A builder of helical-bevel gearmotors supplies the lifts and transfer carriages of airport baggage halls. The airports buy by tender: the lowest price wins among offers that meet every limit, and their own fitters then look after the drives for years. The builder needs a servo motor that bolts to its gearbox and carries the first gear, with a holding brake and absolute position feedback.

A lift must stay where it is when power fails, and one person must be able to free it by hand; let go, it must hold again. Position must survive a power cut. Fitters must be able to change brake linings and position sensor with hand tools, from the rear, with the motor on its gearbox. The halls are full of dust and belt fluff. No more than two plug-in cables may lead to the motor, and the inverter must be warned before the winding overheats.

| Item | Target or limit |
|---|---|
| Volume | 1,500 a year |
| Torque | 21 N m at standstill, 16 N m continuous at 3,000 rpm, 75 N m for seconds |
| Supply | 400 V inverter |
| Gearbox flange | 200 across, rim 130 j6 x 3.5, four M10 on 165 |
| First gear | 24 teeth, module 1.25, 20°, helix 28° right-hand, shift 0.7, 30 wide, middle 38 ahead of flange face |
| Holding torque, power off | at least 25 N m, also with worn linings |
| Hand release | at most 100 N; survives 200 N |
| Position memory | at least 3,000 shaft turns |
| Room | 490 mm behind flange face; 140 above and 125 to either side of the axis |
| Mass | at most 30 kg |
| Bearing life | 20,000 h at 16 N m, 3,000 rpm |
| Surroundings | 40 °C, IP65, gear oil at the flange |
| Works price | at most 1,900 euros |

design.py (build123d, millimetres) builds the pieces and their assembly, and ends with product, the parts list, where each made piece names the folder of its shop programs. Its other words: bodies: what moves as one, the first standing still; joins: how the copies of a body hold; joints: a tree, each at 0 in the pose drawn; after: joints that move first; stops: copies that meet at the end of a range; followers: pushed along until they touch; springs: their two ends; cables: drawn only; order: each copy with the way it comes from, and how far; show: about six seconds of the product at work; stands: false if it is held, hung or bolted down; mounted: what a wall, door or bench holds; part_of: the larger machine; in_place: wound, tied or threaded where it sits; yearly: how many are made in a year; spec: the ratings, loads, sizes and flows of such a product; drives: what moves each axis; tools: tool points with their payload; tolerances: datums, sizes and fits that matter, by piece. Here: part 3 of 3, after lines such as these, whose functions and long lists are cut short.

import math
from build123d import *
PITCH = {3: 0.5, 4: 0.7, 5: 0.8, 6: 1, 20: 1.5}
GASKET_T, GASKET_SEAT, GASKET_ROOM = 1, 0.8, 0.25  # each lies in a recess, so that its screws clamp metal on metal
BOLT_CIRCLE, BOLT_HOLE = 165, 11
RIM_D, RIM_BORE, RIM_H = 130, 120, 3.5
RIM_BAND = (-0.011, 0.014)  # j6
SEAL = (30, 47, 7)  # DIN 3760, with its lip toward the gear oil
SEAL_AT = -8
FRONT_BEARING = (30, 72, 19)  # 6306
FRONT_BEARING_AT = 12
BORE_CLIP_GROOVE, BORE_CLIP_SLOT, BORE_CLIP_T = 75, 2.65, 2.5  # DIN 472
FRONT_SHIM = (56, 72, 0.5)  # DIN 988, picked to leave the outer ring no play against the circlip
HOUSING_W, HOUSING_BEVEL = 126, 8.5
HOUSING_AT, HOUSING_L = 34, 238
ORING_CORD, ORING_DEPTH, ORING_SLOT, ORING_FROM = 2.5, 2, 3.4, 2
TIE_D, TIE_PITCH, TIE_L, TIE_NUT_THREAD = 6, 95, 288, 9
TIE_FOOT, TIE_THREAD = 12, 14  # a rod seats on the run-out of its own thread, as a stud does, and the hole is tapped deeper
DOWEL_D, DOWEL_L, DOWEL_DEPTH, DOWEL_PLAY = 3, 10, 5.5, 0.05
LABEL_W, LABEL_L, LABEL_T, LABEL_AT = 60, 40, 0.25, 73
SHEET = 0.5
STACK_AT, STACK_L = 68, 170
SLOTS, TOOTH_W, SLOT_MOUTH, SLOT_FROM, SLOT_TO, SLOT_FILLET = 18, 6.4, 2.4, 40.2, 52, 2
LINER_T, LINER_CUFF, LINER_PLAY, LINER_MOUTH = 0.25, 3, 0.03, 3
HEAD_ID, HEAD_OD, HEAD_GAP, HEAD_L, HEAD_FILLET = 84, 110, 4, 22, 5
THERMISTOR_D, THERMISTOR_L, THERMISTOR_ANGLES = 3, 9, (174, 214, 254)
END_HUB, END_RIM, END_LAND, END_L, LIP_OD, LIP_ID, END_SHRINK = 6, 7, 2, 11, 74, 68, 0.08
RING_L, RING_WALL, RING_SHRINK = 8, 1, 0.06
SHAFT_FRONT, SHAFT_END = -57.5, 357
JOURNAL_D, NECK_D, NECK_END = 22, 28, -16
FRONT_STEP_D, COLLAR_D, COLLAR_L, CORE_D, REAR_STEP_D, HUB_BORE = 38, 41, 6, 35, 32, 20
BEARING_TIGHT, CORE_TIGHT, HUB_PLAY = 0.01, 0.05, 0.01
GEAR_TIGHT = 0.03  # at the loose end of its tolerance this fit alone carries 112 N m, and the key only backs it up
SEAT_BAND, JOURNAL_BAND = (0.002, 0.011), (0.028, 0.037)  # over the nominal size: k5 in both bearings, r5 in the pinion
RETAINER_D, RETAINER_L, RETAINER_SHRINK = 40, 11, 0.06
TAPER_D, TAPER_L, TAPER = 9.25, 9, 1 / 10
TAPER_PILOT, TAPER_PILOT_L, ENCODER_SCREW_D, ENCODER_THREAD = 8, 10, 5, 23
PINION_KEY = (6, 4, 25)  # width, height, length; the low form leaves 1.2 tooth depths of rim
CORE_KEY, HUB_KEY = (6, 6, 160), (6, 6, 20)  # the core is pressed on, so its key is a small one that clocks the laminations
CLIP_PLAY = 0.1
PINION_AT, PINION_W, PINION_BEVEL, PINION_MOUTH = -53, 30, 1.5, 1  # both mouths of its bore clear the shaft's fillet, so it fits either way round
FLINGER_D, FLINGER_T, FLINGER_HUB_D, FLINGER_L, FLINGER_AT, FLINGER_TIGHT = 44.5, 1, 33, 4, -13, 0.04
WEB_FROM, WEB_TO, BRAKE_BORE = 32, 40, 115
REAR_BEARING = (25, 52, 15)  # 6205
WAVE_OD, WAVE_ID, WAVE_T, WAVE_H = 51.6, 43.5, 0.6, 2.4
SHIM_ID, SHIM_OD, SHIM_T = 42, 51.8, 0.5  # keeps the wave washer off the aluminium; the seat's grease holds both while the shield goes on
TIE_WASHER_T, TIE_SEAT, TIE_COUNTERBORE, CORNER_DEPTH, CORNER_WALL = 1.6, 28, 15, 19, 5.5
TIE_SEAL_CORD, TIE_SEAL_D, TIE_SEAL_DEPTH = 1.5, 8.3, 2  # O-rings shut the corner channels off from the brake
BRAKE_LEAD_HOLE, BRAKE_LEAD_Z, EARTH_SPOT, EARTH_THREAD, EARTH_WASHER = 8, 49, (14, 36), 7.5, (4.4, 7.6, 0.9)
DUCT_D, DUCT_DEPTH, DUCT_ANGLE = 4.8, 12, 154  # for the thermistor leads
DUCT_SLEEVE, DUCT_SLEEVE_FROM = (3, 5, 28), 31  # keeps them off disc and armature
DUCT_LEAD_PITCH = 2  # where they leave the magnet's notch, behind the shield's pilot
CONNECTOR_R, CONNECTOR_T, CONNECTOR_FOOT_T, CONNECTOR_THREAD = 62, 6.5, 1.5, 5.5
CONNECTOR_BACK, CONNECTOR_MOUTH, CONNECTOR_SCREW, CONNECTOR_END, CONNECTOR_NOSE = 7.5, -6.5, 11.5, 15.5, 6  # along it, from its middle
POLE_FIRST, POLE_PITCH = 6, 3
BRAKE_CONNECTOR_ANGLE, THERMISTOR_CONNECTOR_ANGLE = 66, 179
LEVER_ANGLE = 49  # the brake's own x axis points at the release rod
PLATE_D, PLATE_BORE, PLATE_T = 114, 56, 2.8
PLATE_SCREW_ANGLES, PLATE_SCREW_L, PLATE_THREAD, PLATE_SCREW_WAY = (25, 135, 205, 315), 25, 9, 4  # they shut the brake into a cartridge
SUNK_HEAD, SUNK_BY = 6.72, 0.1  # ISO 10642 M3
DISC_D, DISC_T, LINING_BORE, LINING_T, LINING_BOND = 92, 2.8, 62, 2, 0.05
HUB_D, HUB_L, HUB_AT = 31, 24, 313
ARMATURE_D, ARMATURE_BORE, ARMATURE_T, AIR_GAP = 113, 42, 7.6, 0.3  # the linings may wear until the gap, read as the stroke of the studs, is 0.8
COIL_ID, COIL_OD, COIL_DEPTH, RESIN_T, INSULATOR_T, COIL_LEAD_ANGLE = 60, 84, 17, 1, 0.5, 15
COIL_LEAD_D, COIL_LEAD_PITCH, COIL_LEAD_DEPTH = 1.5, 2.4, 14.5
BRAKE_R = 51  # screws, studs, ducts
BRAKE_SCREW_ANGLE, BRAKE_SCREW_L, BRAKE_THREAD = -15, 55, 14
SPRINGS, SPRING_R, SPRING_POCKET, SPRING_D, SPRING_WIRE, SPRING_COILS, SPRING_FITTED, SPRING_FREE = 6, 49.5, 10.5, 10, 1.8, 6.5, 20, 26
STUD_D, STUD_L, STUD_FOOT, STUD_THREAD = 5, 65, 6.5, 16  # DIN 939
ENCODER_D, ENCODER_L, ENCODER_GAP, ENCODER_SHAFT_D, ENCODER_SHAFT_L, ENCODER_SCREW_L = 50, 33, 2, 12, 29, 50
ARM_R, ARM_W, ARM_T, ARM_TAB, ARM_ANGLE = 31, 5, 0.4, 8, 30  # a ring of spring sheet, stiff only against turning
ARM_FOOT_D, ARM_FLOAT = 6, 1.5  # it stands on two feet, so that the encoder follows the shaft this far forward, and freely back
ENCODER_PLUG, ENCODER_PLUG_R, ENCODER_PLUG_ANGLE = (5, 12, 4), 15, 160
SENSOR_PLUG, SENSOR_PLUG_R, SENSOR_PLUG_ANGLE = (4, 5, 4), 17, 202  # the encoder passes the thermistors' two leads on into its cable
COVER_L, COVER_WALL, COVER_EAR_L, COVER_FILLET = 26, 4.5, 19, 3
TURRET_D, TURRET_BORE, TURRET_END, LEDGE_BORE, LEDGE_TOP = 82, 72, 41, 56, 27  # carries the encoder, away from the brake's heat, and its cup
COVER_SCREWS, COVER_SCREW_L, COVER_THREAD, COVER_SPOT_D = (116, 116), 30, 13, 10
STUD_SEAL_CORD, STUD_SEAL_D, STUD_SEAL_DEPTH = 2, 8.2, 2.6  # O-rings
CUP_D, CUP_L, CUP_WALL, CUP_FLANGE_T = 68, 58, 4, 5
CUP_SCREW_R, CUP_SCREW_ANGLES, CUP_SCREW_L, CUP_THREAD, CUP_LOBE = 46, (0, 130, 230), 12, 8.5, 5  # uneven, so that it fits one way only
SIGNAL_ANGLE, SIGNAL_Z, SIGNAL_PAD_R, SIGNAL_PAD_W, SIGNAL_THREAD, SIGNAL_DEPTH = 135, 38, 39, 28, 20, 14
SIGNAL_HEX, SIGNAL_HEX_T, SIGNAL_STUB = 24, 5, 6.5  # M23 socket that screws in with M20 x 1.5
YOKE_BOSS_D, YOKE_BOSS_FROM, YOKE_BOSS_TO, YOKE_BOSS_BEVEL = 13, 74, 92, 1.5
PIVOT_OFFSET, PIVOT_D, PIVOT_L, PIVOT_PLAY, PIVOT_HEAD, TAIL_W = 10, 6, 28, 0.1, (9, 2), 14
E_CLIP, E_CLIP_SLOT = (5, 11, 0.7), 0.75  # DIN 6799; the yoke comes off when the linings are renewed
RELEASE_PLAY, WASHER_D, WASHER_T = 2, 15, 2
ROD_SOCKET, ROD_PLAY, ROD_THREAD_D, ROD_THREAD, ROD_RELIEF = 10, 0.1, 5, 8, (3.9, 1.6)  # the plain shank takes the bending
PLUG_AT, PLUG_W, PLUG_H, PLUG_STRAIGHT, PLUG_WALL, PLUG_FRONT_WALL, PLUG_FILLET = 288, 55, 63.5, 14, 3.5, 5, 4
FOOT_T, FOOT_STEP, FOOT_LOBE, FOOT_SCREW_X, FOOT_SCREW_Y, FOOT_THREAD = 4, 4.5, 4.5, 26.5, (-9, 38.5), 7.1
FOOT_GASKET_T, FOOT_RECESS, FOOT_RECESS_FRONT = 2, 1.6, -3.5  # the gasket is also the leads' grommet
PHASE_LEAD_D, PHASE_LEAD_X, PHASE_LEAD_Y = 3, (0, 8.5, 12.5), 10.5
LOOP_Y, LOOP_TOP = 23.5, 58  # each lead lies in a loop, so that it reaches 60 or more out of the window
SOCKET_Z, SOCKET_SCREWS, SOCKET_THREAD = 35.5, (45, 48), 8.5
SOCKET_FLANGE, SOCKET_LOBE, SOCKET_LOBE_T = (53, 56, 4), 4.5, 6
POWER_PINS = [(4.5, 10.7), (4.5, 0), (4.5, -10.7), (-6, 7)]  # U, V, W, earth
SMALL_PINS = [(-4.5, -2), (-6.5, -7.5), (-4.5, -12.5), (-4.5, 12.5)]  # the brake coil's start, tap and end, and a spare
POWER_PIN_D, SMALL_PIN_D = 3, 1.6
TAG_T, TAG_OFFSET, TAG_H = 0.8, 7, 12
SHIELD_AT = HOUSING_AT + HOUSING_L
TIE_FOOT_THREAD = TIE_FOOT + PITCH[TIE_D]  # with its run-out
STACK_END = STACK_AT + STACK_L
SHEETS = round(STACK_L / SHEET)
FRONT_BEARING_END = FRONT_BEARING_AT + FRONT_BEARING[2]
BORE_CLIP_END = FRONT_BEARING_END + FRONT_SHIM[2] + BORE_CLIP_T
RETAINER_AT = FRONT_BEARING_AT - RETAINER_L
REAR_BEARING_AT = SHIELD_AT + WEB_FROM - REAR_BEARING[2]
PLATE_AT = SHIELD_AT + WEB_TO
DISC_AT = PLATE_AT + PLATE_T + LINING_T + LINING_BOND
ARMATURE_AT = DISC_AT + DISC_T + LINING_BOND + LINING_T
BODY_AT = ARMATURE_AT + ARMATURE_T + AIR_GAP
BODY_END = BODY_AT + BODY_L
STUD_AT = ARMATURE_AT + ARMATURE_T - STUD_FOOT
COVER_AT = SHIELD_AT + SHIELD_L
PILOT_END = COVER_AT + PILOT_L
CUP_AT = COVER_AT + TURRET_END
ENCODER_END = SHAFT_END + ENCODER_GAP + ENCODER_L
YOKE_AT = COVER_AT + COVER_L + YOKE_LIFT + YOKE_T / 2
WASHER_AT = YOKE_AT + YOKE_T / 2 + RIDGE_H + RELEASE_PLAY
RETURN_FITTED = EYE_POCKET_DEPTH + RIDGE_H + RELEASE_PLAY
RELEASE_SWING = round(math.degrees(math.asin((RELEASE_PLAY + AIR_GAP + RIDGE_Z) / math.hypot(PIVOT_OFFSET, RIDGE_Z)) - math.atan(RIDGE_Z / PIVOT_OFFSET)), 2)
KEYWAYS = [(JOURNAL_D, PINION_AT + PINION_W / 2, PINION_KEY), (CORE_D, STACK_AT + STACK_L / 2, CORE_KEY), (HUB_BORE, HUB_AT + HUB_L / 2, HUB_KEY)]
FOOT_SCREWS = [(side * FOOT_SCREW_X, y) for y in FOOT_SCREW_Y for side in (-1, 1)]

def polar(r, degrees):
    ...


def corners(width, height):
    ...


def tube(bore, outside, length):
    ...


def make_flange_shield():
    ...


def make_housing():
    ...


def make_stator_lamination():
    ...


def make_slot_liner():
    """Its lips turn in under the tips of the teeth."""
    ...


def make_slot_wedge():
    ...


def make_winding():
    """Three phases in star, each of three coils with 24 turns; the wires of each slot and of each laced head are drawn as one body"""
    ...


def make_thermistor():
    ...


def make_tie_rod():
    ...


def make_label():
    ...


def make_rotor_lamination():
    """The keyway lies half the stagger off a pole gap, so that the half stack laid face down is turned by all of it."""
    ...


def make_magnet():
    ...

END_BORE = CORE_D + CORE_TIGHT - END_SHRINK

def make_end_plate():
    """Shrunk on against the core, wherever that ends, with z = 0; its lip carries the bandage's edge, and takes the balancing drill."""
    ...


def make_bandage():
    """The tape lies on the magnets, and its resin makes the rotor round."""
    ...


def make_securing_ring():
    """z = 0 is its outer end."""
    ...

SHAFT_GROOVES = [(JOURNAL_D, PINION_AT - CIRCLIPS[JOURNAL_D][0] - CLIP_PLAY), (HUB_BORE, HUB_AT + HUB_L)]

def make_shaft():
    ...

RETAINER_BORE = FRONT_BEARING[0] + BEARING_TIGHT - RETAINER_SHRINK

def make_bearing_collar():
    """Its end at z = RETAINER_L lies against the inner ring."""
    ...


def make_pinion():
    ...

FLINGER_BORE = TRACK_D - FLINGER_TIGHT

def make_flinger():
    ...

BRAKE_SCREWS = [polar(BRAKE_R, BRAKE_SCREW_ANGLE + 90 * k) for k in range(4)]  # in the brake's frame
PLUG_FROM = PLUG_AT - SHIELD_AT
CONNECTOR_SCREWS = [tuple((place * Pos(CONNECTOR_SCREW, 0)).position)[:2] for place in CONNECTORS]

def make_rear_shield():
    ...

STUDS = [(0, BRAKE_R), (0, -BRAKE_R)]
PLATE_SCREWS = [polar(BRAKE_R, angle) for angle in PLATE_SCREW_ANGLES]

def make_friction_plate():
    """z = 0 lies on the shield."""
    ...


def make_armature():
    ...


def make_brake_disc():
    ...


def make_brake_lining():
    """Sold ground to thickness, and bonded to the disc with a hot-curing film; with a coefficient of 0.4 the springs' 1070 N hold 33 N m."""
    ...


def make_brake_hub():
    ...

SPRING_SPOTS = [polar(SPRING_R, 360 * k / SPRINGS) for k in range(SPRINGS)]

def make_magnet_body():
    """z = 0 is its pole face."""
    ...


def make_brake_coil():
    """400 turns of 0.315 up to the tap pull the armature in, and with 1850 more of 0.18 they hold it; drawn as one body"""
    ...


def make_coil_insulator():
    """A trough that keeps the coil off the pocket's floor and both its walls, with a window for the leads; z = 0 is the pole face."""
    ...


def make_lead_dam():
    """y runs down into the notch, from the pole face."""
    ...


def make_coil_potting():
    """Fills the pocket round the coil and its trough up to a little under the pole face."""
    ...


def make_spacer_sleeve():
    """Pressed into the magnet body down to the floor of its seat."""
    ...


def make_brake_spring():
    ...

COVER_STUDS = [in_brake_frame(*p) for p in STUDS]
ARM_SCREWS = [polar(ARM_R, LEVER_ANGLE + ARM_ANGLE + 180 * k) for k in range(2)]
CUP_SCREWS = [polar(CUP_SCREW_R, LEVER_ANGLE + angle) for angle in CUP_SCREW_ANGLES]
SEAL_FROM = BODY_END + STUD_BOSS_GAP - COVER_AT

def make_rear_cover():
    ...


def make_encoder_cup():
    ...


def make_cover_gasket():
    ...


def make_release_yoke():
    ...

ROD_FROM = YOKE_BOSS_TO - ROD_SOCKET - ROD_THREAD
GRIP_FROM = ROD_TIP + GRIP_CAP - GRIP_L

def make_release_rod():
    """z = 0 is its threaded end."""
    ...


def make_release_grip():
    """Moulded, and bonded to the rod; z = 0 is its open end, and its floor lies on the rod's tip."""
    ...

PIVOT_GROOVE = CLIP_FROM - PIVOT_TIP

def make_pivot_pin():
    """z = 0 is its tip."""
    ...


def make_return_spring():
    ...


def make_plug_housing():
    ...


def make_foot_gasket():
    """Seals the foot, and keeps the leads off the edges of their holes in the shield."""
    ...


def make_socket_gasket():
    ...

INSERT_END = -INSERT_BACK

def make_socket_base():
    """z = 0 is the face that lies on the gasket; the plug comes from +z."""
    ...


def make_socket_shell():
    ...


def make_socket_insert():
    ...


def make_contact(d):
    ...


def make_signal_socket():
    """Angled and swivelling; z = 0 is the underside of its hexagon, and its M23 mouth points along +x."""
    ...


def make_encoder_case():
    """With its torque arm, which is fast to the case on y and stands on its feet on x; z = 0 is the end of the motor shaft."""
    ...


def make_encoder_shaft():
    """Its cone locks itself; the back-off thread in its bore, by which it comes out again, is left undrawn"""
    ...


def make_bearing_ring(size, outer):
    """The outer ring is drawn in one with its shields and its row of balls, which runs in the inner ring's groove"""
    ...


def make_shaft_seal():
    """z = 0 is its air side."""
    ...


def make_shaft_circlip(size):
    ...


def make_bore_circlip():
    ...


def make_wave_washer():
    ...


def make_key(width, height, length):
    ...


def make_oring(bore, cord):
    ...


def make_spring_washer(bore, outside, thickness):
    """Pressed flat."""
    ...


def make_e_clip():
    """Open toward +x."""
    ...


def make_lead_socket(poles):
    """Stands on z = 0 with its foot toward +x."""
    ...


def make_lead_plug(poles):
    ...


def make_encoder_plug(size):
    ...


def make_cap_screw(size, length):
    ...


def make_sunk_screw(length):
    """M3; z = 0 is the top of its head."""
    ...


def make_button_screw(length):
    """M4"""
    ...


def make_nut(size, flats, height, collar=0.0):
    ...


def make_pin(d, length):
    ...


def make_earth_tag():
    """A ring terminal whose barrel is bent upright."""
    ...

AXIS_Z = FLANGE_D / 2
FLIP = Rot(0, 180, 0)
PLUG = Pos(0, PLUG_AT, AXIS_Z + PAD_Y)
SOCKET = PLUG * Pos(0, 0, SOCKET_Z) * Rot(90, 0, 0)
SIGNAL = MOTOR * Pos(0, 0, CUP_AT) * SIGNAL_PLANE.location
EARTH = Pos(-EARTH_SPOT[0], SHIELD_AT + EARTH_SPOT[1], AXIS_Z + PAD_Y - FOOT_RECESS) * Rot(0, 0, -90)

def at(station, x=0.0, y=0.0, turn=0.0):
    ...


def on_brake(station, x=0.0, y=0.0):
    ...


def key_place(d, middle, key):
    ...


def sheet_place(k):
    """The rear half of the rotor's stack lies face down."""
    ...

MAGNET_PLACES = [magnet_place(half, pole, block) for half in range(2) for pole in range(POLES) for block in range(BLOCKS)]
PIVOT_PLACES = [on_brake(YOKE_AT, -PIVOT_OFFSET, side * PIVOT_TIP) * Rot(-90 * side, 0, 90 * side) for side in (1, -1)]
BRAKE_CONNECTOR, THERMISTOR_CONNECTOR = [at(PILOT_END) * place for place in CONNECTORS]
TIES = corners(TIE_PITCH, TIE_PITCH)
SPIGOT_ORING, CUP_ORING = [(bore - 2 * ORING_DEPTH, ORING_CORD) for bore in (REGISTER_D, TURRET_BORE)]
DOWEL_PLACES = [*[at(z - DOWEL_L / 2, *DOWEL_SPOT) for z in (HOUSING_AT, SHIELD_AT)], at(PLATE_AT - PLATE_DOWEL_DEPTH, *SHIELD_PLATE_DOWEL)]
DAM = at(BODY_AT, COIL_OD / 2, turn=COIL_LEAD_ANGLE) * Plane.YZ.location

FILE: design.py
if __name__ == "__main__":
    stator_sheet, rotor_sheet, magnet, liner, wedge = make_stator_lamination(), make_rotor_lamination(), make_magnet(), make_slot_liner(), make_slot_wedge()
    end_plate, securing_ring, lining = make_end_plate(), make_securing_ring(), make_brake_lining()
    assembly = Compound(children=[
        at(0) * make_flange_shield(),  # Flange shield-1
        at(SEAL_AT + SEAL[2]) * FLIP * make_shaft_seal(),  # Shaft seal-1
        at(FRONT_BEARING_AT) * make_bearing_ring(FRONT_BEARING, True),  # Front bearing outer ring-1
        at(FRONT_BEARING_AT) * make_bearing_ring(FRONT_BEARING, False),  # Front bearing inner ring-1
        at(FRONT_BEARING_END) * tube(*FRONT_SHIM),  # Front shim-1
        at(BORE_CLIP_END - BORE_CLIP_T) * make_bore_circlip(),  # Bore circlip-1
        *[at(z) * make_oring(*SPIGOT_ORING) for z in (HOUSING_AT + ORING_FROM + ORING_SLOT / 2, SHIELD_AT - ORING_FROM - ORING_SLOT / 2)],  # Spigot O-ring
        at(HOUSING_AT) * make_housing(),  # Housing-1
        *[place * make_pin(DOWEL_D, DOWEL_L) for place in DOWEL_PLACES],  # Dowel
        Pos(0, LABEL_AT, AXIS_Z + HOUSING_W / 2) * make_label(),  # Label-1
        *[at(STACK_AT + k * SHEET) * stator_sheet for k in range(SHEETS)],  # Stator lamination
        *[at(STACK_AT - LINER_CUFF, turn=360 * k / SLOTS) * liner for k in range(SLOTS)],  # Slot liner
        *[at(STACK_AT - LINER_CUFF, turn=360 * k / SLOTS) * wedge for k in range(SLOTS)],  # Slot wedge
        at(STACK_AT) * make_winding(),  # Winding-1
        *[at(STACK_END + HEAD_L + 1 - THERMISTOR_L, (HEAD_ID + HEAD_OD) / 4, turn=a) * make_thermistor() for a in THERMISTOR_ANGLES],  # Thermistor
        at(0) * make_shaft(),  # Shaft-1
        key_place(*KEYWAYS[1]) * make_key(*CORE_KEY),  # Core key-1
        *[sheet_place(k) * rotor_sheet for k in range(SHEETS)],  # Rotor lamination
        *[place * magnet for place in MAGNET_PLACES],  # Magnet
        *[place * end_plate for place in (at(STACK_AT) * FLIP, at(STACK_END))],  # End plate
        at(STACK_AT) * make_bandage(),  # Bandage-1
        *[place * securing_ring for place in (at(STACK_AT - END_L - RING_WALL), at(STACK_END + END_L + RING_WALL) * FLIP)],  # Securing ring
        at(RETAINER_AT) * make_bearing_collar(),  # Bearing collar-1
        at(FLINGER_AT) * make_flinger(),  # Flinger-1
        key_place(*KEYWAYS[0]) * make_key(*PINION_KEY),  # Pinion key-1
        at(PINION_AT, turn=90) * make_pinion(),  # Pinion-1
        at(SHAFT_GROOVES[0][1] + CLIP_PLAY, turn=90) * make_shaft_circlip(JOURNAL_D),  # Pinion circlip-1
        at(REAR_BEARING_AT) * make_bearing_ring(REAR_BEARING, True),  # Rear bearing outer ring-1
        at(REAR_BEARING_AT) * make_bearing_ring(REAR_BEARING, False),  # Rear bearing inner ring-1
        at(SHIELD_AT + WEB_FROM) * make_wave_washer(),  # Wave washer-1
        at(SHIELD_AT + WEB_FROM + WAVE_H) * tube(SHIM_ID, SHIM_OD, SHIM_T),  # Shim-1
        at(SHIELD_AT) * make_rear_shield(),  # Rear shield-1
        *[at(HOUSING_AT - TIE_FOOT, *p) * make_tie_rod() for p in TIES],  # Tie rod
        *[at(SHIELD_AT + TIE_SEAT - TIE_SEAL_DEPTH / 2, *p) * make_oring(TIE_D, TIE_SEAL_CORD) for p in TIES],  # Tie O-ring
        *[at(SHIELD_AT + TIE_SEAT, *p) * tube(6.4, 12, TIE_WASHER_T) for p in TIES],  # Tie washer
        *[at(SHIELD_AT + TIE_SEAT + TIE_WASHER_T, *p) * make_spring_washer(6.5, 11.8, TIE_WASHER_T) for p in TIES],  # Tie lock washer
        *[at(SHIELD_AT + TIE_SEAT + 2 * TIE_WASHER_T, *p) * make_nut(TIE_D, 10, 5.2) for p in TIES],  # Tie nut
        at(SHIELD_AT + DUCT_SLEEVE_FROM, BRAKE_R, turn=DUCT_ANGLE) * tube(*DUCT_SLEEVE),  # Lead sleeve-1
        on_brake(PLATE_AT) * make_friction_plate(),  # Friction plate-1
        key_place(*KEYWAYS[2]) * make_key(*HUB_KEY),  # Hub key-1
        at(HUB_AT, turn=90) * make_brake_hub(),  # Brake hub-1
        at(SHAFT_GROOVES[1][1]) * make_shaft_circlip(HUB_BORE),  # Hub circlip-1
        at(DISC_AT) * make_brake_disc(),  # Brake disc-1
        *[at(z) * lining for z in (PLATE_AT + PLATE_T, ARMATURE_AT - LINING_T)],  # Brake lining
        *[on_brake(PLATE_AT + PLATE_T, *p) * make_spacer_sleeve() for p in BRAKE_SCREWS],  # Spacer sleeve
        on_brake(ARMATURE_AT) * make_armature(),  # Armature-1
        *[on_brake(STUD_AT, *p) * make_pin(STUD_D, STUD_FOOT + STUD_L) for p in STUDS],  # Release stud
        *[on_brake(ARMATURE_AT + ARMATURE_T, *p) * make_brake_spring() for p in SPRING_SPOTS],  # Brake spring

        on_brake(BODY_AT) * make_magnet_body(),  # Magnet body-1
        on_brake(BODY_AT) * make_coil_insulator(),  # Coil insulator-1
        DAM * make_lead_dam(),  # Lead dam-1
        on_brake(BODY_AT + 2 * RESIN_T) * make_brake_coil(),  # Brake coil-1
        on_brake(BODY_AT) * make_coil_potting(),  # Coil potting-1
        *[on_brake(PLATE_AT + SUNK_BY, *p) * FLIP * make_sunk_screw(PLATE_SCREW_L) for p in PLATE_SCREWS],  # Plate screw
        *[on_brake(BODY_END, *p) * make_cap_screw(5, BRAKE_SCREW_L) for p in BRAKE_SCREWS],  # Brake screw
        BRAKE_CONNECTOR * make_lead_socket(3),  # Brake socket-1
        BRAKE_CONNECTOR * make_lead_plug(3),  # Brake plug-1
        THERMISTOR_CONNECTOR * make_lead_socket(2),  # Thermistor socket-1
        THERMISTOR_CONNECTOR * make_lead_plug(2),  # Thermistor plug-1
        *[at(PILOT_END + CONNECTOR_FOOT_T, *p) * make_cap_screw(3, 6) for p in CONNECTOR_SCREWS],  # Connector screw
        at(SHAFT_END, turn=LEVER_ANGLE + ARM_ANGLE) * make_encoder_case(),  # Encoder case-1
        at(ENCODER_END, ENCODER_PLUG_R, turn=ENCODER_PLUG_ANGLE) * make_encoder_plug(ENCODER_PLUG),  # Encoder plug-1
        at(ENCODER_END, SENSOR_PLUG_R, turn=SENSOR_PLUG_ANGLE) * make_encoder_plug(SENSOR_PLUG),  # Sensor plug-1
        at(SHAFT_END) * make_encoder_shaft(),  # Encoder shaft-1
        at(SHAFT_END + ENCODER_SHAFT_L) * make_cap_screw(ENCODER_SCREW_D, ENCODER_SCREW_L),  # Encoder screw-1
        *[at(COVER_AT + LEDGE_TOP + ARM_FLOAT + ARM_T, *p) * make_cap_screw(3, 8) for p in ARM_SCREWS],  # Torque arm screw
        at(COVER_AT + (GASKET_SEAT - GASKET_T) / 2) * make_cover_gasket(),  # Cover gasket-1
        at(COVER_AT) * make_rear_cover(),  # Rear cover-1
        *[at(COVER_AT + SEAL_FROM + STUD_SEAL_DEPTH / 2, *p) * make_oring(STUD_D, STUD_SEAL_CORD) for p in COVER_STUDS],  # Stud O-ring
        *[at(COVER_AT + COVER_EAR_L, *p) * make_cap_screw(5, COVER_SCREW_L) for p in corners(*COVER_SCREWS)],  # Cover screw
        on_brake(YOKE_AT) * make_release_yoke(),  # Release yoke-1
        *[place * make_pivot_pin() for place in PIVOT_PLACES],  # Pivot pin
        *[place * Pos(0, 0, PIVOT_GROOVE) * make_e_clip() for place in PIVOT_PLACES],  # Pivot clip
        *[on_brake(WASHER_AT - RETURN_FITTED, *p) * make_return_spring() for p in STUDS],  # Return spring
        *[on_brake(WASHER_AT, *p) * tube(5.3, WASHER_D, WASHER_T) for p in STUDS],  # Release washer
        *[on_brake(WASHER_AT + WASHER_T, *p) * make_nut(5, 8, 4.7, 1.5) for p in STUDS],  # Setting nut
        on_brake(YOKE_AT, ROD_FROM) * Rot(0, 90, 0) * make_release_rod(),  # Release rod-1
        on_brake(YOKE_AT, GRIP_FROM) * Rot(0, 90, 0) * make_release_grip(),  # Release grip-1
        at(CUP_AT) * make_encoder_cup(),  # Encoder cup-1
        at(CUP_AT - ORING_FROM - ORING_SLOT / 2) * make_oring(*CUP_ORING),  # Cup O-ring-1
        *[at(CUP_AT + CUP_FLANGE_T, *p) * make_cap_screw(4, CUP_SCREW_L) for p in CUP_SCREWS],  # Cup screw
        SIGNAL * make_signal_socket(),  # Signal socket-1
        EARTH * make_earth_tag(),  # Earth terminal-1
        EARTH * Pos(0, 0, TAG_T) * make_spring_washer(*EARTH_WASHER),  # Earth lock washer-1
        EARTH * Pos(0, 0, TAG_T + EARTH_WASHER[2]) * make_cap_screw(4, 8),  # Earth screw-1
        PLUG * Pos(0, 0, -(FOOT_RECESS + FOOT_GASKET_T) / 2) * make_foot_gasket(),  # Foot gasket-1
        PLUG * make_plug_housing(),  # Plug housing-1
        *[PLUG * Pos(*p, FOOT_T) * make_button_screw(10) for p in FOOT_SCREWS],  # Foot screw
        SOCKET * Pos(0, 0, -(GASKET_SEAT + GASKET_T) / 2) * make_socket_gasket(),  # Socket gasket-1
        SOCKET * make_socket_base(),  # Power socket base-1
        SOCKET * make_socket_shell(),  # Power socket shell-1
        SOCKET * make_socket_insert(),  # Power socket insert-1
        *[SOCKET * Pos(*p) * make_contact(POWER_PIN_D) for p in POWER_PINS],  # Power contact
        *[SOCKET * Pos(*p) * make_contact(SMALL_PIN_D) for p in SMALL_PINS],  # Brake contact
        *[SOCKET * Pos(*p, SOCKET_LOBE_T / 2) * make_cap_screw(4, 10) for p in corners(*SOCKET_SCREWS)],  # Socket screw
    ])

# ======== Product

AHEAD, BEHIND, UP, DOWN = [0, -1, 0], [0, 1, 0], [0, 0, 1], [0, 0, -1]


def point(place):
    return [round(v, 3) for v in place.position]


def spot(r, angle, station):
    return point(at(station, r, turn=angle))


def outward(angle, back=0.0):
    x, y = polar(1, angle)
    return [round(-x, 4), back, round(y, 4)]


def inward(angle):
    return outward(angle + 180)


def copies(name, count):
    return [f"{name}-{k + 1}" for k in range(count)]


def put(names, way=BEHIND, travel=60):
    return {"put": [names] if isinstance(names, str) else names, "from": way, "travel": travel}


def cable(d, finish, *stops):
    return {"d": d, "finish": finish, "through": [["frame", list(place), list(way)] for place, way in stops]}


def made(folder, material, finish, **more):
    return {"folder": folder, "material": material, "finish": finish, **more}


def bought(name, material, finish, grams, **more):
    return {"bought": name, "material": material, "finish": finish, "grams": grams, **more}


def oring(bore, cord):
    return {"bought": f"ORING {bore}x{cord}", "material": "rubber FKM"}


def thread(male, d, start, end):
    return {"male": male, "d": d, "pitch": PITCH[d], "from": start, "to": end}


def fit(nominal, z, size, tight=0.0):
    """A round face on the piece's axis, drawn that much over its nominal size, with its ISO class or its band on the nominal size."""
    return {"at": [0, 0, z], "d": round(nominal + tight, 3), "size": size if isinstance(size, str) else [round(limit - tight, 3) for limit in size]}


def terminal(pin):
    """Where a lead is crimped into a contact."""
    return point(SOCKET * Pos(*pin, INSERT_END))


def around(angle, way=1, back=0.0):
    """Along a circle about the axis, toward rising angles if way is 1."""
    return outward(angle + 90 * way, back)


def pole_end(connector, x, pole):
    """Where a lead leaves a connector."""
    return point(connector * Pos(x, 0, POLE_FIRST + pole * POLE_PITCH))


def in_plug(x, y, z):
    return point(PLUG * Pos(x, y, z))


def service_loop(pin, first, last, r):
    """From a contact once round upward in the plug housing, drifting from x = first to x = last so that it passes itself."""
    middle = min(SOCKET_Z + pin[1] + r, LOOP_TOP - r)
    quarters = [(0, -r, BEHIND), (r, 0, UP), (0, r, AHEAD), (-r, 0, DOWN)]
    return [(terminal(pin), BEHIND), *[(in_plug(first + (last - first) * k / 3, LOOP_Y + y, middle + z), way) for k, (y, z, way) in enumerate(quarters)]]


def phase_lead(pin, first, x, finish):
    """From the socket round its loop, down through gasket and slot, and forward to the winding head."""
    height = AXIS_Z + math.sqrt((BEAD_R - 2) ** 2 - x**2)
    return cable(PHASE_LEAD_D, finish, *service_loop(pin, first, x, 3 * PHASE_LEAD_D), (in_plug(x, PHASE_LEAD_Y, -1), DOWN),
                 ([x, PLUG_AT + PHASE_LEAD_Y - 16, height], AHEAD), ([x, STACK_END + HEAD_L, height], AHEAD))


def earth_lead():
    """Its loop is the widest, so that a drawn-out socket never hangs on it."""
    return cable(PHASE_LEAD_D, "green silicone", *service_loop(POWER_PINS[3], -6.5, -11, 3.5 * PHASE_LEAD_D),
                 (point(EARTH * Pos(0, TAG_OFFSET, TAG_H)), DOWN))


def brake_lead(pole, finish):
    """From the power socket once round under the other loops, down its own hole, and along the notches of armature and magnet to the brake's connector."""
    drop, lane, side, r = BRAKE_LEAD_Z - PLUG_FROM, AXIS_Z + BRAKE_R, 1.6 * (pole - 1), 7.5
    quarters = [(-r, 0, BEHIND), (0, r, [1, 0, 0]), (r, 0, AHEAD), (0, -r, [-1, 0, 0]), (-r, 0, BEHIND)]
    loop = [(in_plug(4 + x, LOOP_Y + 2 + y, 18.5 - 1.8 * (pole + k)), way) for k, (x, y, way) in enumerate(quarters)]
    return cable(1.5, finish, (terminal(SMALL_PINS[pole]), BEHIND), *loop, (in_plug(side, drop - 0.85 * side, -1), DOWN),
                 ([side, PLUG_AT + drop + 8, lane], BEHIND), ([side, PILOT_END - 4, lane], BEHIND),
                 ([side, LEADS_OUT, lane + 6.5], UP), (pole_end(BRAKE_CONNECTOR, CONNECTOR_BACK, pole), around(BRAKE_CONNECTOR_ANGLE, -1)))


def coil_lead(pole, finish):
    """Out of the coil through the dam, and round the magnet's rim to the brake's plug."""
    notch = [(point(DAM * Pos(COIL_LEAD_PITCH * (1 - pole), COIL_LEAD_DEPTH, r - COIL_OD / 2)), outward(COIL_LEAD_ANGLE))
             for r in (COIL_OD / 2 - RESIN_T, BRAKE_BORE / 2)]
    turned = COIL_LEAD_ANGLE + 10
    return cable(COIL_LEAD_D, finish, *notch, (spot(CONNECTOR_R + 1 + pole, turned, LEADS_OUT + 2 * pole), around(turned)),
                 (pole_end(BRAKE_CONNECTOR, -CONNECTOR_END, pole), around(BRAKE_CONNECTOR_ANGLE)))


BEAD_R, BEAD_END = (HEAD_ID + HEAD_OD) / 4, STACK_END + HEAD_L + 1
SIGNAL_AT, LEADS_OUT = CUP_AT + SIGNAL_Z, BODY_AT + COIL_LEAD_DEPTH


def thermistor_lead(bead, pole):
    """From a thermistor through the sleeve beside the brake to the thermistors' connector."""
    duct, mouth = DUCT_ANGLE + 1.2 * (pole - 0.5), SHIELD_AT + DUCT_SLEEVE_FROM
    return cable(1, "white PTFE", (spot(BEAD_R, bead, BEAD_END), BEHIND),
                 (spot(BEAD_R - 2, (bead + duct) / 2, BEAD_END + 14), around((bead + duct) / 2, -1, 0.5)),
                 (spot(BRAKE_R - 2, duct, mouth - 8), BEHIND), (spot(BRAKE_R, duct, mouth), BEHIND), (spot(BRAKE_R, duct, PILOT_END - 4), BEHIND),
                 (spot(BRAKE_BORE / 2, duct, LEADS_OUT + DUCT_LEAD_PITCH * (pole - 0.5)), outward(duct)),
                 (pole_end(THERMISTOR_CONNECTOR, CONNECTOR_BACK, pole), around(THERMISTOR_CONNECTOR_ANGLE)))


def thermistor_tail(pole):
    """From the thermistors' plug behind the magnet, up between the encoder and the cover's ledge, and over into its plug on the encoder."""
    way_in, gap, lane, top = SENSOR_PLUG_ANGLE + 4 * (pole - 0.5), BODY_END + 3.5, (ENCODER_D + LEDGE_BORE) / 4, ENCODER_END + SENSOR_PLUG[2]
    return cable(1, "white PTFE", (pole_end(THERMISTOR_CONNECTOR, -CONNECTOR_END, pole), around(THERMISTOR_CONNECTOR_ANGLE)),
                 (spot(CONNECTOR_R, way_in, BODY_END - 1.5), BEHIND), (spot(CONNECTOR_R - 5, way_in, gap), inward(way_in)),
                 (spot(lane + 4, way_in, gap), inward(way_in)), (spot(lane, way_in, gap + 4), BEHIND), (spot(lane, way_in, top), BEHIND),
                 (spot((lane + SENSOR_PLUG_R) / 2, way_in, top + (lane - SENSOR_PLUG_R) / 2), inward(way_in)), (spot(SENSOR_PLUG_R, way_in, top), AHEAD))


def thermistor_link(first, second):
    middle = (first + second) / 2
    return cable(1, "white PTFE", (spot(BEAD_R, first, BEAD_END), BEHIND), (spot(BEAD_R - 1, middle, BEAD_END + 7), around(middle)),
                 (spot(BEAD_R, second, BEAD_END), AHEAD))


def encoder_cable(loop=13):
    """From the encoder's plug in a loop that lets the cup come off, and out across the axis to the signal socket."""
    level, centre = SIGNAL_AT + 4, at(SIGNAL_AT + 4, loop, turn=SIGNAL_ANGLE + 90)
    bends = [(point(centre * Pos(*polar(loop, turn))), around(SIGNAL_ANGLE + 90 + turn)) for turn in (0, 90, 180)]
    return cable(3.5, "grey PTFE", (spot(ENCODER_PLUG_R, ENCODER_PLUG_ANGLE, ENCODER_END + ENCODER_PLUG[2]), BEHIND), *bends,
                 (spot(SIGNAL_PAD_R, SIGNAL_ANGLE, level - 2), outward(SIGNAL_ANGLE)))


STATOR_SHEETS, ROTOR_SHEETS, MAGNETS = copies("Stator lamination", SHEETS), copies("Rotor lamination", SHEETS), copies("Magnet", len(MAGNET_PLACES))
LINERS, WEDGES = copies("Slot liner", SLOTS), copies("Slot wedge", SLOTS)
SOCKET_PARTS = ["Power socket base-1", "Power socket shell-1", "Power socket insert-1", *copies("Power contact", len(POWER_PINS)),
                *copies("Brake contact", len(SMALL_PINS))]
POWER_SOCKET = "rectangular motor and brake socket, 3 + earth at 630 V 40 A and 4 at 250 V 10 A, keyed, IP65"
ENCODER = ("multi-turn absolute encoder 50 mm, 1024 sine periods, 4096 turns, 7 to 12 V 80 mA, to 115 C, "
           f"taper shaft {TAPER_D} 1:{1 / TAPER:g} for a central M{ENCODER_SCREW_D}, with back-off thread, spring torque arm and plugs")
BRAKE_PAIR = "keyed and latching crimp connector pair, 3 poles, 3 mm pitch, 250 V 8 A, with screw foot"
THERMISTOR_PAIR = "keyed and latching crimp connector pair, 2 poles, 3 mm pitch, 250 V 8 A, with screw foot"
PAINT = "#2b2f32 paint"
PIVOT = point(on_brake(YOKE_AT, -PIVOT_OFFSET))
# What is screwed in, how many, and into what; each has a medium thread locker that a key undoes, which the joins call glue
LOCKED = [("Tie rod", 4, "Flange shield"), ("Brake screw", 4, "Rear shield"), ("Cover screw", 4, "Rear shield"), ("Foot screw", 4, "Rear shield"),
          ("Connector screw", 2, "Rear shield"), ("Socket screw", 4, "Plug housing"), ("Torque arm screw", 2, "Rear cover"), ("Encoder screw", 1, "Shaft"),
          ("Plate screw", len(PLATE_SCREWS), "Magnet body"), ("Cup screw", len(CUP_SCREWS), "Rear cover"), ("Release stud", 2, "Armature"),
          ("Release rod", 1, "Release yoke"), ("Signal socket", 1, "Encoder cup")]

product = {
    "name": "Servo motor, standstill torque 21 N m, 3000 rpm, with gearbox flange, pinion, brake and absolute encoder",
    "yearly": 1500,
    "pieces": {
        "Flange shield": made("flange_shield", "cast iron", "#b4aca3 steel", inside="#7f8990 paint",
                              threads=[thread(False, TIE_D, [x, y, HOUSING_AT], [x, y, HOUSING_AT - TIE_THREAD]) for x, y in TIES]),
        "Housing": made("housing", "aluminium 6063-T6", PAINT),
        "Tie rod": made("tie_rod", "alloy steel 42CrMo4", "zinc steel",
                        threads=[thread(True, TIE_D, [0, 0, 0], [0, 0, TIE_FOOT_THREAD]), thread(True, TIE_D, [0, 0, TIE_L], [0, 0, TIE_L - TIE_NUT_THREAD])]),
        "Label": made("label", "PET", "white plastic"),
        "Stator lamination": made("stator_lamination", "electrical steel M400-50A", "grey steel"),
        "Shaft": made("shaft", "steel C45", "bright steel"),
        "Rotor lamination": made("rotor_lamination", "electrical steel M400-50A", "grey steel"),
        "End plate": made("end_plate", "aluminium 6061-T6", "aluminium"),
        "Securing ring": made("securing_ring", "stainless steel 304", "stainless steel"),
        "Bearing collar": made("bearing_collar", "alloy steel 42CrMo4", "bright steel"),
        "Flinger": made("flinger", "free-cutting steel 11SMnPb30", "zinc steel"),
        "Pinion": made("pinion", "case-hardening steel 16MnCr5", "#9a968c steel"),
        "Rear shield": made("rear_shield", "aluminium A356", PAINT),
        "Friction plate": made("friction_plate", "steel C45", "bright steel"),
        "Brake hub": made("brake_hub", "steel C45", "blackened steel"),
        "Brake disc": made("brake_disc", "stainless steel 304", "stainless steel"),
        "Spacer sleeve": made("spacer_sleeve", "stainless steel 303", "stainless steel"),
        "Armature": made("armature", "mild steel S235", "blackened steel"),
        "Brake spring": made("brake_spring", "spring steel", "spring steel"),
        "Magnet body": made("magnet_body", "mild steel S235", "zinc steel"),
        "Lead dam": made("lead_dam", "silicone", "#b9553a rubber"),
        "Cover gasket": made("cover_gasket", "rubber FKM", "black rubber"),
        "Rear cover": made("rear_cover", "aluminium A356", PAINT),
        "Encoder cup": made("encoder_cup", "aluminium A356", PAINT),
        "Release yoke": made("release_yoke", "alloy steel 42CrMo4", PAINT,
                             threads=[thread(False, ROD_THREAD_D, [YOKE_BOSS_TO - ROD_SOCKET, 0, 0], [YOKE_BOSS_FROM, 0, 0])]),
        "Pivot pin": made("pivot_pin", "alloy steel 42CrMo4", "zinc steel"),
        "Return spring": made("return_spring", "stainless steel 304", "stainless steel"),
        "Release rod": made("release_rod", "alloy steel 42CrMo4", "#4a5050 paint",
                            threads=[thread(True, ROD_THREAD_D, [0, 0, 0], [0, 0, ROD_THREAD - ROD_RELIEF[1]])]),
        "Release grip": made("release_grip", "silicone", "#b9553a rubber"),
        "Foot gasket": made("foot_gasket", "rubber FKM", "black rubber"),
        "Plug housing": made("plug_housing", "aluminium A356", PAINT),
        "Socket gasket": made("socket_gasket", "rubber FKM", "black rubber"),
        "Slot liner": bought("aramid paper slot liner 0.25, class H, preformed", "aramid paper", "#e8dfc0 plastic", 1.5),
        "Slot wedge": bought("aramid paper slot wedge 0.35, class H, preformed channel 7 x 4", "aramid paper", "#c9c48a plastic", 0.9),
        "Winding": bought("enamelled copper winding wire, class H, wound as the motor's 3-phase 6-pole stator winding, star, 400 V 14.4 A", "copper",
                          "#b5522a copper", 2000),
        "Thermistor": bought("PTC thermistor DIN 44081, 150 C", "ceramic", "black plastic", 0.3),
        "Magnet": bought("block magnet NdFeB N38UH 84.5 x 4.8 x 3, nickel plated, sold unmagnetised", "neodymium", "nickel", 9.1),
        "Bandage": bought("glass-fibre banding tape with epoxy, class H", "glass-fibre laminate", "#c7b96e plastic", 85),
        "Brake coil": bought("self-bonding enamelled copper wire 0.315 and 0.18, wound as a tapped brake coil 103 V 33 W", "copper", "#b5522a copper", 165),
        "Brake lining": bought("organic friction ring 92 x 62 x 2 for spring brakes, ground, coefficient 0.4 on steel, 250 C", "phenolic friction compound",
                               "#5a4a3a plastic", 14),
        "Coil insulator": bought("aramid paper 0.5, class H, formed as a trough", "aramid paper", "#e8dfc0 plastic", 4.3),
        "Lead sleeve": bought("silicone sleeving 5 x 3, 200 C", "silicone", "#b9553a rubber", 0.4),
        "Coil potting": bought("epoxy potting resin, class H", "epoxy resin", "black plastic", 10),
        "Front bearing outer ring": bought("ball bearing 6306 2Z C3, 30 x 72 x 19", "bearing steel 100Cr6", "bright steel", 270),
        "Front bearing inner ring": bought("ball bearing 6306 2Z C3, 30 x 72 x 19", "bearing steel 100Cr6", "bright steel", 80),
        "Rear bearing outer ring": {"bought": "BEARING 6205"},
        "Rear bearing inner ring": {"bought": "BEARING 6205"},
        "Wave washer": bought("wave spring washer for bearing 6205, 51.6 x 43.5 x 0.6, 100 N", "spring steel", "bright steel", 2.85, flexible=True),
        "Shim": bought("shim ring DIN 988 42 x 52 x 0.5", "spring steel", "bright steel", 2.8),
        "Front shim": bought("shim ring DIN 988 56 x 72 x 0.5", "spring steel", "bright steel", 6.3),
        "Shaft seal": bought("rotary shaft seal 30 x 47 x 7, type A, fkm", "rubber FKM", "black rubber", 15.8),
        "Spigot O-ring": oring(*SPIGOT_ORING),
        "Cup O-ring": oring(*CUP_ORING),
        "Tie O-ring": oring(TIE_D, TIE_SEAL_CORD),
        "Stud O-ring": oring(STUD_D, STUD_SEAL_CORD),
        "Bore circlip": bought("bore circlip DIN 472 72 x 2.5, groove 75 x 2.65", "spring steel", "blackened spring steel", 20, flexible=True),
        "Pinion circlip": bought("shaft circlip DIN 471 22 x 1.2, groove 21 x 1.3", "spring steel", "blackened spring steel", 1.5, flexible=True),
        "Hub circlip": bought("shaft circlip DIN 471 20 x 1.2, groove 19 x 1.3", "spring steel", "blackened spring steel", 1.3, flexible=True),
        "Pinion key": bought("low parallel key DIN 6885-3 A 6 x 4 x 25, steel C45", "steel C45", "bright steel", 4.4),
        "Core key": bought("parallel key DIN6885 A 6 x 6 x 160, steel C45", "steel C45", "bright steel", 45),
        "Hub key": bought("parallel key DIN6885 A 6 x 6 x 20, steel C45", "steel C45", "bright steel", 5.3),
        "Release stud": bought("stud DIN 939 M5 x 65, A2-70", "stainless steel 304", "stainless steel", 11,
                               threads=[thread(True, STUD_D, [0, 0, 0], [0, 0, STUD_FOOT]),
                                        thread(True, STUD_D, [0, 0, STUD_FOOT + STUD_L], [0, 0, STUD_FOOT + STUD_L - STUD_THREAD])]),
        "Release washer": bought("thick washer DIN 7349 M5, 5.3 x 15 x 2, hardened 300 HV", "steel C45", "zinc steel", 2.4),
        "Setting nut": {"bought": "ISO7040 M5"},
        "Dowel": {"bought": f"ISO2338 {DOWEL_D}x{DOWEL_L}"},
        "Pivot clip": {"bought": f"DIN6799 {E_CLIP[0]}"},
        "Tie washer": {"bought": "ISO7089 M6"},
        "Tie lock washer": bought("spring lock washer M6, DIN 127 B, 6.5 x 11.8 x 1.6", "spring steel", "zinc steel", 0.9),
        "Earth lock washer": bought("spring lock washer M4, DIN 127 B, 4.4 x 7.6 x 0.9", "spring steel", "zinc steel", 0.2),
        "Tie nut": {"bought": "ISO4032 M6"},
        "Brake screw": {"bought": f"ISO4762 M5x{BRAKE_SCREW_L}"},
        "Cover screw": {"bought": f"ISO4762 M5x{COVER_SCREW_L}", "finish": "blackened steel"},
        "Encoder screw": {"bought": f"ISO4762 M{ENCODER_SCREW_D}x{ENCODER_SCREW_L}"},
        "Plate screw": {"bought": f"ISO10642 M3x{PLATE_SCREW_L}"},
        "Cup screw": {"bought": f"ISO4762 M4x{CUP_SCREW_L}", "finish": "blackened steel"},
        "Torque arm screw": {"bought": "ISO4762 M3x8"},
        "Connector screw": {"bought": "ISO4762 M3x6"},
        "Earth screw": {"bought": "ISO4762 M4x8"},
        "Foot screw": {"bought": "ISO7380 M4x10", "finish": "blackened steel"},
        "Socket screw": {"bought": "ISO4762 M4x10", "finish": "blackened steel"},
        "Earth terminal": bought("crimp ring terminal M4, bent 90 degrees, 2.5 mm2", "copper, tinned", "tin", 1),
        "Encoder case": bought(ENCODER, "aluminium", "aluminium", 180),
        "Encoder shaft": bought(ENCODER, "stainless steel", "stainless steel", 25),
        "Encoder plug": bought(ENCODER, "PA6-GF30 V0", "white plastic", 0.4),
        "Sensor plug": bought(ENCODER, "PA6-GF30 V0", "white plastic", 0.1),
        "Brake socket": bought(BRAKE_PAIR, "PA6-GF30 V0", "black plastic", 1.8),
        "Brake plug": bought(BRAKE_PAIR, "PA6-GF30 V0", "black plastic", 1.3),
        "Thermistor socket": bought(THERMISTOR_PAIR, "PA6-GF30 V0", "white plastic", 1.4),
        "Thermistor plug": bought(THERMISTOR_PAIR, "PA6-GF30 V0", "white plastic", 0.9),
        "Signal socket": bought("angled M23 signal socket, 12 pins, 160 V 7 A, swivelling, keyed, with O-ring, IP65", "zinc", "#45474b paint", 95,
                                threads=[thread(True, SIGNAL_THREAD, [0, 0, 0], [0, 0, -SIGNAL_STUB])]),
        "Power socket base": bought(POWER_SOCKET, "aluminium", PAINT, 55),
        "Power socket shell": bought(POWER_SOCKET, "aluminium", "#cfc8ba paint", 33),
        "Power socket insert": bought(POWER_SOCKET, "PA6-GF30 V0", "#141210 plastic", 24),
        "Power contact": bought(POWER_SOCKET, "brass, silver plated", "silver", 2),
        "Brake contact": bought(POWER_SOCKET, "brass, silver plated", "silver", 0.6),
    },
    "bodies": {
        "frame": ["Flange shield-1"],
        "rotor": ["Shaft-1", "Core key-1", *ROTOR_SHEETS, *MAGNETS, *copies("End plate", 2), "Bandage-1", *copies("Securing ring", 2),
                  "Front bearing inner ring-1", "Bearing collar-1", "Flinger-1", "Pinion key-1", "Pinion-1", "Pinion circlip-1",
                  "Rear bearing inner ring-1", "Hub key-1", "Brake hub-1", "Hub circlip-1", "Encoder shaft-1", "Encoder screw-1"],
        "disc": ["Brake disc-1", *copies("Brake lining", 2)],
        "armature": ["Armature-1", *copies("Release stud", 2), *copies("Release washer", 2), *copies("Setting nut", 2)],
        "lever": ["Release yoke-1", "Release rod-1", "Release grip-1"],
    },
    "joins": [
        *[[sheet, "Housing-1", "press"] for sheet in STATOR_SHEETS],  # the heated housing is shrunk on
        *[[sheet, following, "weld"] for sheet, following in zip(STATOR_SHEETS, STATOR_SHEETS[1:])],  # six seams along the stack
        *[[name, "Winding-1", "glue"] for name in LINERS + WEDGES + copies("Thermistor", 3)],  # by the impregnating resin
        *[[name, STATOR_SHEETS[SHEETS // 2], "glue"] for name in LINERS],  # the resin bonds them to every lamination
        *[[sheet, "Shaft-1", "press"] for sheet in ROTOR_SHEETS],
        *[[name, "Bandage-1", "glue"] for name in MAGNETS + copies("End plate", 2)],
        *[[ring, "Bandage-1", "press"] for ring in copies("Securing ring", 2)],  # shrunk on, and soaked with the bandage's epoxy
        *[[name, "Shaft-1", "press"] for name in ("End plate-1", "End plate-2", "Bearing collar-1", "Pinion-1")],  # put on hot
        *[[name, "Shaft-1", "press"] for name in ("Front bearing inner ring-1", "Rear bearing inner ring-1", "Flinger-1")],
        *[[name, "Housing-1", "press"] for name in copies("Dowel", 2)],
        ["Dowel-3", "Rear shield-1", "press"],
        *[[name, "Magnet body-1", "press"] for name in [*copies("Spacer sleeve", 4), "Lead dam-1"]],
        *[[name, "Rear cover-1", "press"] for name in copies("Stud O-ring", 2)],
        *[[name, "Brake disc-1", "glue"] for name in copies("Brake lining", 2)],
        ["Shaft seal-1", "Flange shield-1", "press"],
        ["Lead sleeve-1", "Rear shield-1", "press"],
        *[[name, "Coil potting-1", "glue"] for name in ("Brake coil-1", "Coil insulator-1", "Magnet body-1")],
        ["Label-1", "Housing-1", "glue"],
        ["Release grip-1", "Release rod-1", "glue"],
        *[[name, f"{host}-1", "glue"] for piece, count, host in LOCKED for name in copies(piece, count)],
    ],
    "joints": [
        {"name": "shaft", "type": "hinge", "on": "frame", "moves": "rotor", "at": point(at(FRONT_BEARING_AT + FRONT_BEARING[2] / 2)), "axis": BEHIND},
        {"name": "armature", "type": "slide", "on": "frame", "moves": "armature", "at": point(at(ARMATURE_AT)), "axis": BEHIND, "range": [0, AIR_GAP]},
        {"name": "hand release", "type": "hinge", "on": "frame", "moves": "lever", "at": PIVOT, "axis": inward(LEVER_ANGLE + 90), "range": [0, RELEASE_SWING]},
        {"name": "disc", "type": "slide", "on": "rotor", "moves": "disc", "at": point(at(DISC_AT)), "axis": BEHIND, "range": [0, AIR_GAP],
         "after": {"hand release": RELEASE_SWING}},
    ],
    "followers": [{"joint": "armature", "between": ["Release washer-1", "Release yoke-1"], "toward": -1}],
    "stops": [
        {"joint": "armature", "at": 0, "between": ["Armature-1", "Brake lining-2"]},
        {"joint": "armature", "at": AIR_GAP, "between": ["Armature-1", "Magnet body-1"]},
        {"joint": "disc", "at": 0, "between": ["Brake lining-1", "Friction plate-1"]},
        {"joint": "disc", "at": AIR_GAP, "between": ["Brake lining-2", "Armature-1"]},
        {"joint": "hand release", "at": 0, "between": ["Release yoke-1", "Rear cover-1"]},
    ],
    "springs": [
        *[{"copy": f"Brake spring-{k + 1}", "from": ["armature", point(on_brake(ARMATURE_AT + ARMATURE_T, *p))],
           "to": ["frame", point(on_brake(ARMATURE_AT + ARMATURE_T + SPRING_FITTED, *p))]} for k, p in enumerate(SPRING_SPOTS)],
        *[{"copy": f"Return spring-{k + 1}", "from": ["lever", point(on_brake(WASHER_AT - RETURN_FITTED, *p))],
           "to": ["armature", point(on_brake(WASHER_AT, *p))]} for k, p in enumerate(STUDS)],
    ],
    "drives": [{"joint": "shaft", "by": ["Winding-1", "Magnet-1"], "rated": 21, "peak": 75, "speed": 3000 * 6, "brake": True}],
    "tools": [{"on": "Pinion-1", "at": point(at(PINION_AT + PINION_W / 2)), "payload_kg": 0}],  # it drives a gear and carries no load of its own
    # The inverter, the brake's rectifier, their fuses and the stop circuit are in the cabinet; the leads end at the two sockets.
    # Motor: inverter, 3 x 400 V, 14.4 A, 58 A peak; power contacts 1 to 3, three 2.5 mm2 leads to the winding, whose star point is inside its head.
    # Earth: power contact 4, a 2.5 mm2 lead to its own screw in the rear shield; housing, flange, cover and plug housing meet on bare faces.
    # Brake: a rectifier on 230 V AC, 103 V DC; 5.6 A through the tap for 0.15 s, then 0.32 A through the whole coil; brake contacts 1 to 3,
    # three 0.5 mm2 leads by way of the brake's connector. An emergency stop cuts this and the motor's supply.
    # Encoder: the inverter's encoder input, 7 to 12 V, 80 mA; signal socket, one shielded cable of five pairs to the encoder's plug.
    # Thermistors: the inverter's PTC input, 2.5 V; that cable's fifth pair, two leads from the encoder by way of their connector, and two links for the series.
    "cables": [
        phase_lead(POWER_PINS[0], 0.5, PHASE_LEAD_X[0], "black silicone"),
        phase_lead(POWER_PINS[1], 4.5, PHASE_LEAD_X[1], "brown silicone"),
        phase_lead(POWER_PINS[2], 7, PHASE_LEAD_X[2], "grey silicone"),
        earth_lead(),
        *[lead(pole, f"{colour} silicone") for lead in (brake_lead, coil_lead) for pole, colour in enumerate(("white", "red", "blue"))],
        thermistor_lead(THERMISTOR_ANGLES[0], 0),
        thermistor_link(*THERMISTOR_ANGLES[:2]),
        thermistor_link(*THERMISTOR_ANGLES[1:]),
        thermistor_lead(THERMISTOR_ANGLES[2], 1),
        *[thermistor_tail(pole) for pole in range(2)],
        encoder_cable(),
    ],
    "order": [
        # All that is tight on the shaft goes on while one of its ends stands bare on the anvil, so that no ball carries a press.
        {"group": "rotor", "steps": [
            {"put": ["Shaft-1"]},
            put("End plate-1", travel=320),
            put("Core key-1", UP, 20),
            *[put(sheet, travel=300) for sheet in ROTOR_SHEETS],
            # The blocks are laid unmagnetised, so that they neither repel nor have a wrong way up; the finished rotor is magnetised and balanced.
            *[put(name, [round(v, 4) for v in Plane(place).x_dir], 15) for name, place in zip(MAGNETS, MAGNET_PLACES)],
            put("End plate-2", travel=130),
            {"put": ["Bandage-1"], "in_place": "wound"},
            put("Securing ring-1", AHEAD, 130),
            put("Securing ring-2", travel=130),
            put(["Rear bearing outer ring-1", "Rear bearing inner ring-1"], travel=80),  # it later passes through the stator's bore
            {"group": "flange shield", "steps": [
                {"put": ["Flange shield-1"]},
                put(["Front bearing outer ring-1", "Front bearing inner ring-1"], travel=40),
                put("Front shim-1", travel=20),
                put("Bore circlip-1", travel=20),
                put("Spigot O-ring-1", travel=20),
            ]},
            put("@flange shield", AHEAD, 110),  # the ram's sleeve reaches the inner ring through the throat
            put("Bearing collar-1", AHEAD, 80),
            put("Shaft seal-1", AHEAD),
            put("Flinger-1", AHEAD),
            put("Pinion key-1", UP, 15),
            put("Pinion-1", AHEAD, 40),
            put("Pinion circlip-1", AHEAD, 10),
        ]},
        {"put": ["@rotor"]},
        put(copies("Tie rod", 4), travel=30),

        {"group": "stator", "steps": [
            {"put": STATOR_SHEETS[:1]},
            *[put(sheet, travel=5) for sheet in STATOR_SHEETS[1:]],
            put(LINERS, travel=180),
            put(WEDGES, travel=180),  # the machine draws them in together with the coils
            {"put": ["Winding-1"], "in_place": "wound"},
            put(copies("Thermistor", 3), travel=15),
            put("Housing-1", AHEAD, 240),
            put("Dowel-1", AHEAD, 15),
            put("Dowel-2", travel=15),
        ]},
        put("@stator", travel=340),
        {"group": "rear shield", "steps": [{"put": ["Rear shield-1"]}, put("Dowel-3"), put("Lead sleeve-1"), put("Shim-1", AHEAD),
                                           put("Wave washer-1", AHEAD), put("Spigot O-ring-2", AHEAD, 20)]},
        put("@rear shield", travel=110),
        put(copies("Tie O-ring", 4)),
        put(copies("Tie washer", 4)),
        put(copies("Tie lock washer", 4)),
        put(copies("Tie nut", 4)),
        {"put": ["Hub key-1"], "path": [[0, 0, 6], [0, 50, 0]]},
        put("Brake hub-1"),
        put("Hub circlip-1", travel=30),
        # The brake is built on the bench with its pole face up and its disc centred on a mandrel; its gap is gauged and its torque tried before it goes in.
        {"group": "brake", "steps": [
            {"put": ["Magnet body-1"]},
            put("Coil insulator-1", AHEAD, 25),
            put("Brake coil-1", AHEAD, 25),
            put("Lead dam-1", AHEAD, 25),
            {"put": ["Coil potting-1"], "in_place": "poured"},
            put(copies("Spacer sleeve", 4), AHEAD, 15),
            put(copies("Brake spring", SPRINGS), AHEAD, 25),
            {"group": "armature", "steps": [{"put": ["Armature-1"]}, put(copies("Release stud", 2), travel=15)]},
            put("@armature", AHEAD, 85),
            {"group": "disc", "steps": [{"put": ["Brake disc-1"]}, put("Brake lining-1", AHEAD, 10), put("Brake lining-2", travel=10)]},
            put("@disc", AHEAD, 15),
            put("Friction plate-1", AHEAD, 15),
            put(copies("Plate screw", len(PLATE_SCREWS)), AHEAD, 30),
        ]},
        put("@brake"),
        put(copies("Brake screw", 4), travel=70),
        put(["Brake socket-1", "Brake plug-1"], travel=25),
        put(["Thermistor socket-1", "Thermistor plug-1"], travel=25),
        put(copies("Connector screw", 2), travel=25),
        put("Cover gasket-1"),
        {"group": "cover", "steps": [{"put": ["Rear cover-1"]}, put(copies("Stud O-ring", 2), AHEAD, 25)]},
        put("@cover", travel=70),
        put(copies("Cover screw", 4), travel=40),
        put("Release yoke-1", travel=35),
        put("Pivot pin-1", outward(LEVER_ANGLE + 90), 40),
        put("Pivot pin-2", inward(LEVER_ANGLE + 90), 40),
        put(copies("Pivot clip", 2), travel=15),
        put(copies("Return spring", 2), travel=30),
        put(copies("Release washer", 2), travel=20),
        put(copies("Setting nut", 2), travel=20),
        put("Release rod-1", outward(LEVER_ANGLE), 25),
        put("Release grip-1", outward(LEVER_ANGLE), 75),
        put(["Encoder case-1", "Encoder shaft-1", "Encoder plug-1", "Sensor plug-1"], travel=50),
        put("Encoder screw-1"),
        put(copies("Torque arm screw", 2), travel=45),
        {"group": "cup", "steps": [{"put": ["Encoder cup-1"]}, put("Cup O-ring-1", AHEAD, 20), put("Signal socket-1", outward(SIGNAL_ANGLE), 20)]},
        put("@cup", travel=40),
        put(copies("Cup screw", len(CUP_SCREWS)), travel=70),
        # The leads come with their contacts crimped on. They pass gasket and window, and click into the socket outside; a release tool frees them again.
        put("Foot gasket-1", UP, 20),
        put("Earth terminal-1", UP, 20),
        put("Earth lock washer-1", UP, 20),
        put("Earth screw-1", UP, 20),
        put("Plug housing-1", UP, 30),
        put(copies("Foot screw", 4), UP, 20),
        put("Socket gasket-1", AHEAD, 20),
        put(SOCKET_PARTS, AHEAD, 25),
        put(copies("Socket screw", 4), AHEAD, 40),
        put("Label-1", UP, 10),
    ],
    # What is shrunk or pressed on the shaft keeps its grip at the loose end of these bands, also when warm.
    "tolerances": {
        "Shaft": {"features": [fit(JOURNAL_D, PINION_AT + PINION_W / 2, JOURNAL_BAND, GEAR_TIGHT),
                               fit(FRONT_BEARING[0], FRONT_BEARING_AT, SEAT_BAND, BEARING_TIGHT),
                               fit(CORE_D, STACK_AT, "js5", CORE_TIGHT),
                               fit(REAR_BEARING[0], REAR_BEARING_AT + REAR_BEARING[2] / 2, SEAT_BAND, BEARING_TIGHT)]},
        "Pinion": {"features": [fit(JOURNAL_D, PINION_W / 2, "H5")]},
        "Bearing collar": {"features": [fit(RETAINER_BORE, RETAINER_L / 2, "H7")]},
        "End plate": {"features": [fit(END_BORE, END_HUB / 2, "H7")]},
        "Flinger": {"features": [fit(FLINGER_BORE, FLINGER_L / 2, "H7")]},
        "Flange shield": {"features": [fit(RIM_D, -RIM_H / 2, RIM_BAND)]},
    },
    "show": [
        {"move": {"hand release": RELEASE_SWING}, "seconds": 0.7},
        {"move": {"shaft": 720}, "seconds": 2.5},
        {"move": {"shaft": 360}, "seconds": 1.3},
        {"move": {"shaft": 450}, "seconds": 0.8},
        {"move": {"hand release": 0}, "seconds": 0.7},
    ],
    "stands": False,
    "mounted": ["Flange shield-1"],
    "part_of": "helical-bevel gearmotor",
    "spec": {
        "grams": 27000,
        "volts": 400,
        "ip": 65,
        "mates": [["Flange shield-1", f"PCD {BOLT_CIRCLE}"]],
        "work": [{"drive": "hand release", "by": "hand", "out": "armature", "travel": AIR_GAP, "newtons": 1130}],
        "loads": [{"joint": "shaft", "newton_metres": 75}, {"on": "Pinion-1", "newtons": 4400, "way": DOWN}, {"joint": "hand release", "newtons": 200}],
    },
}
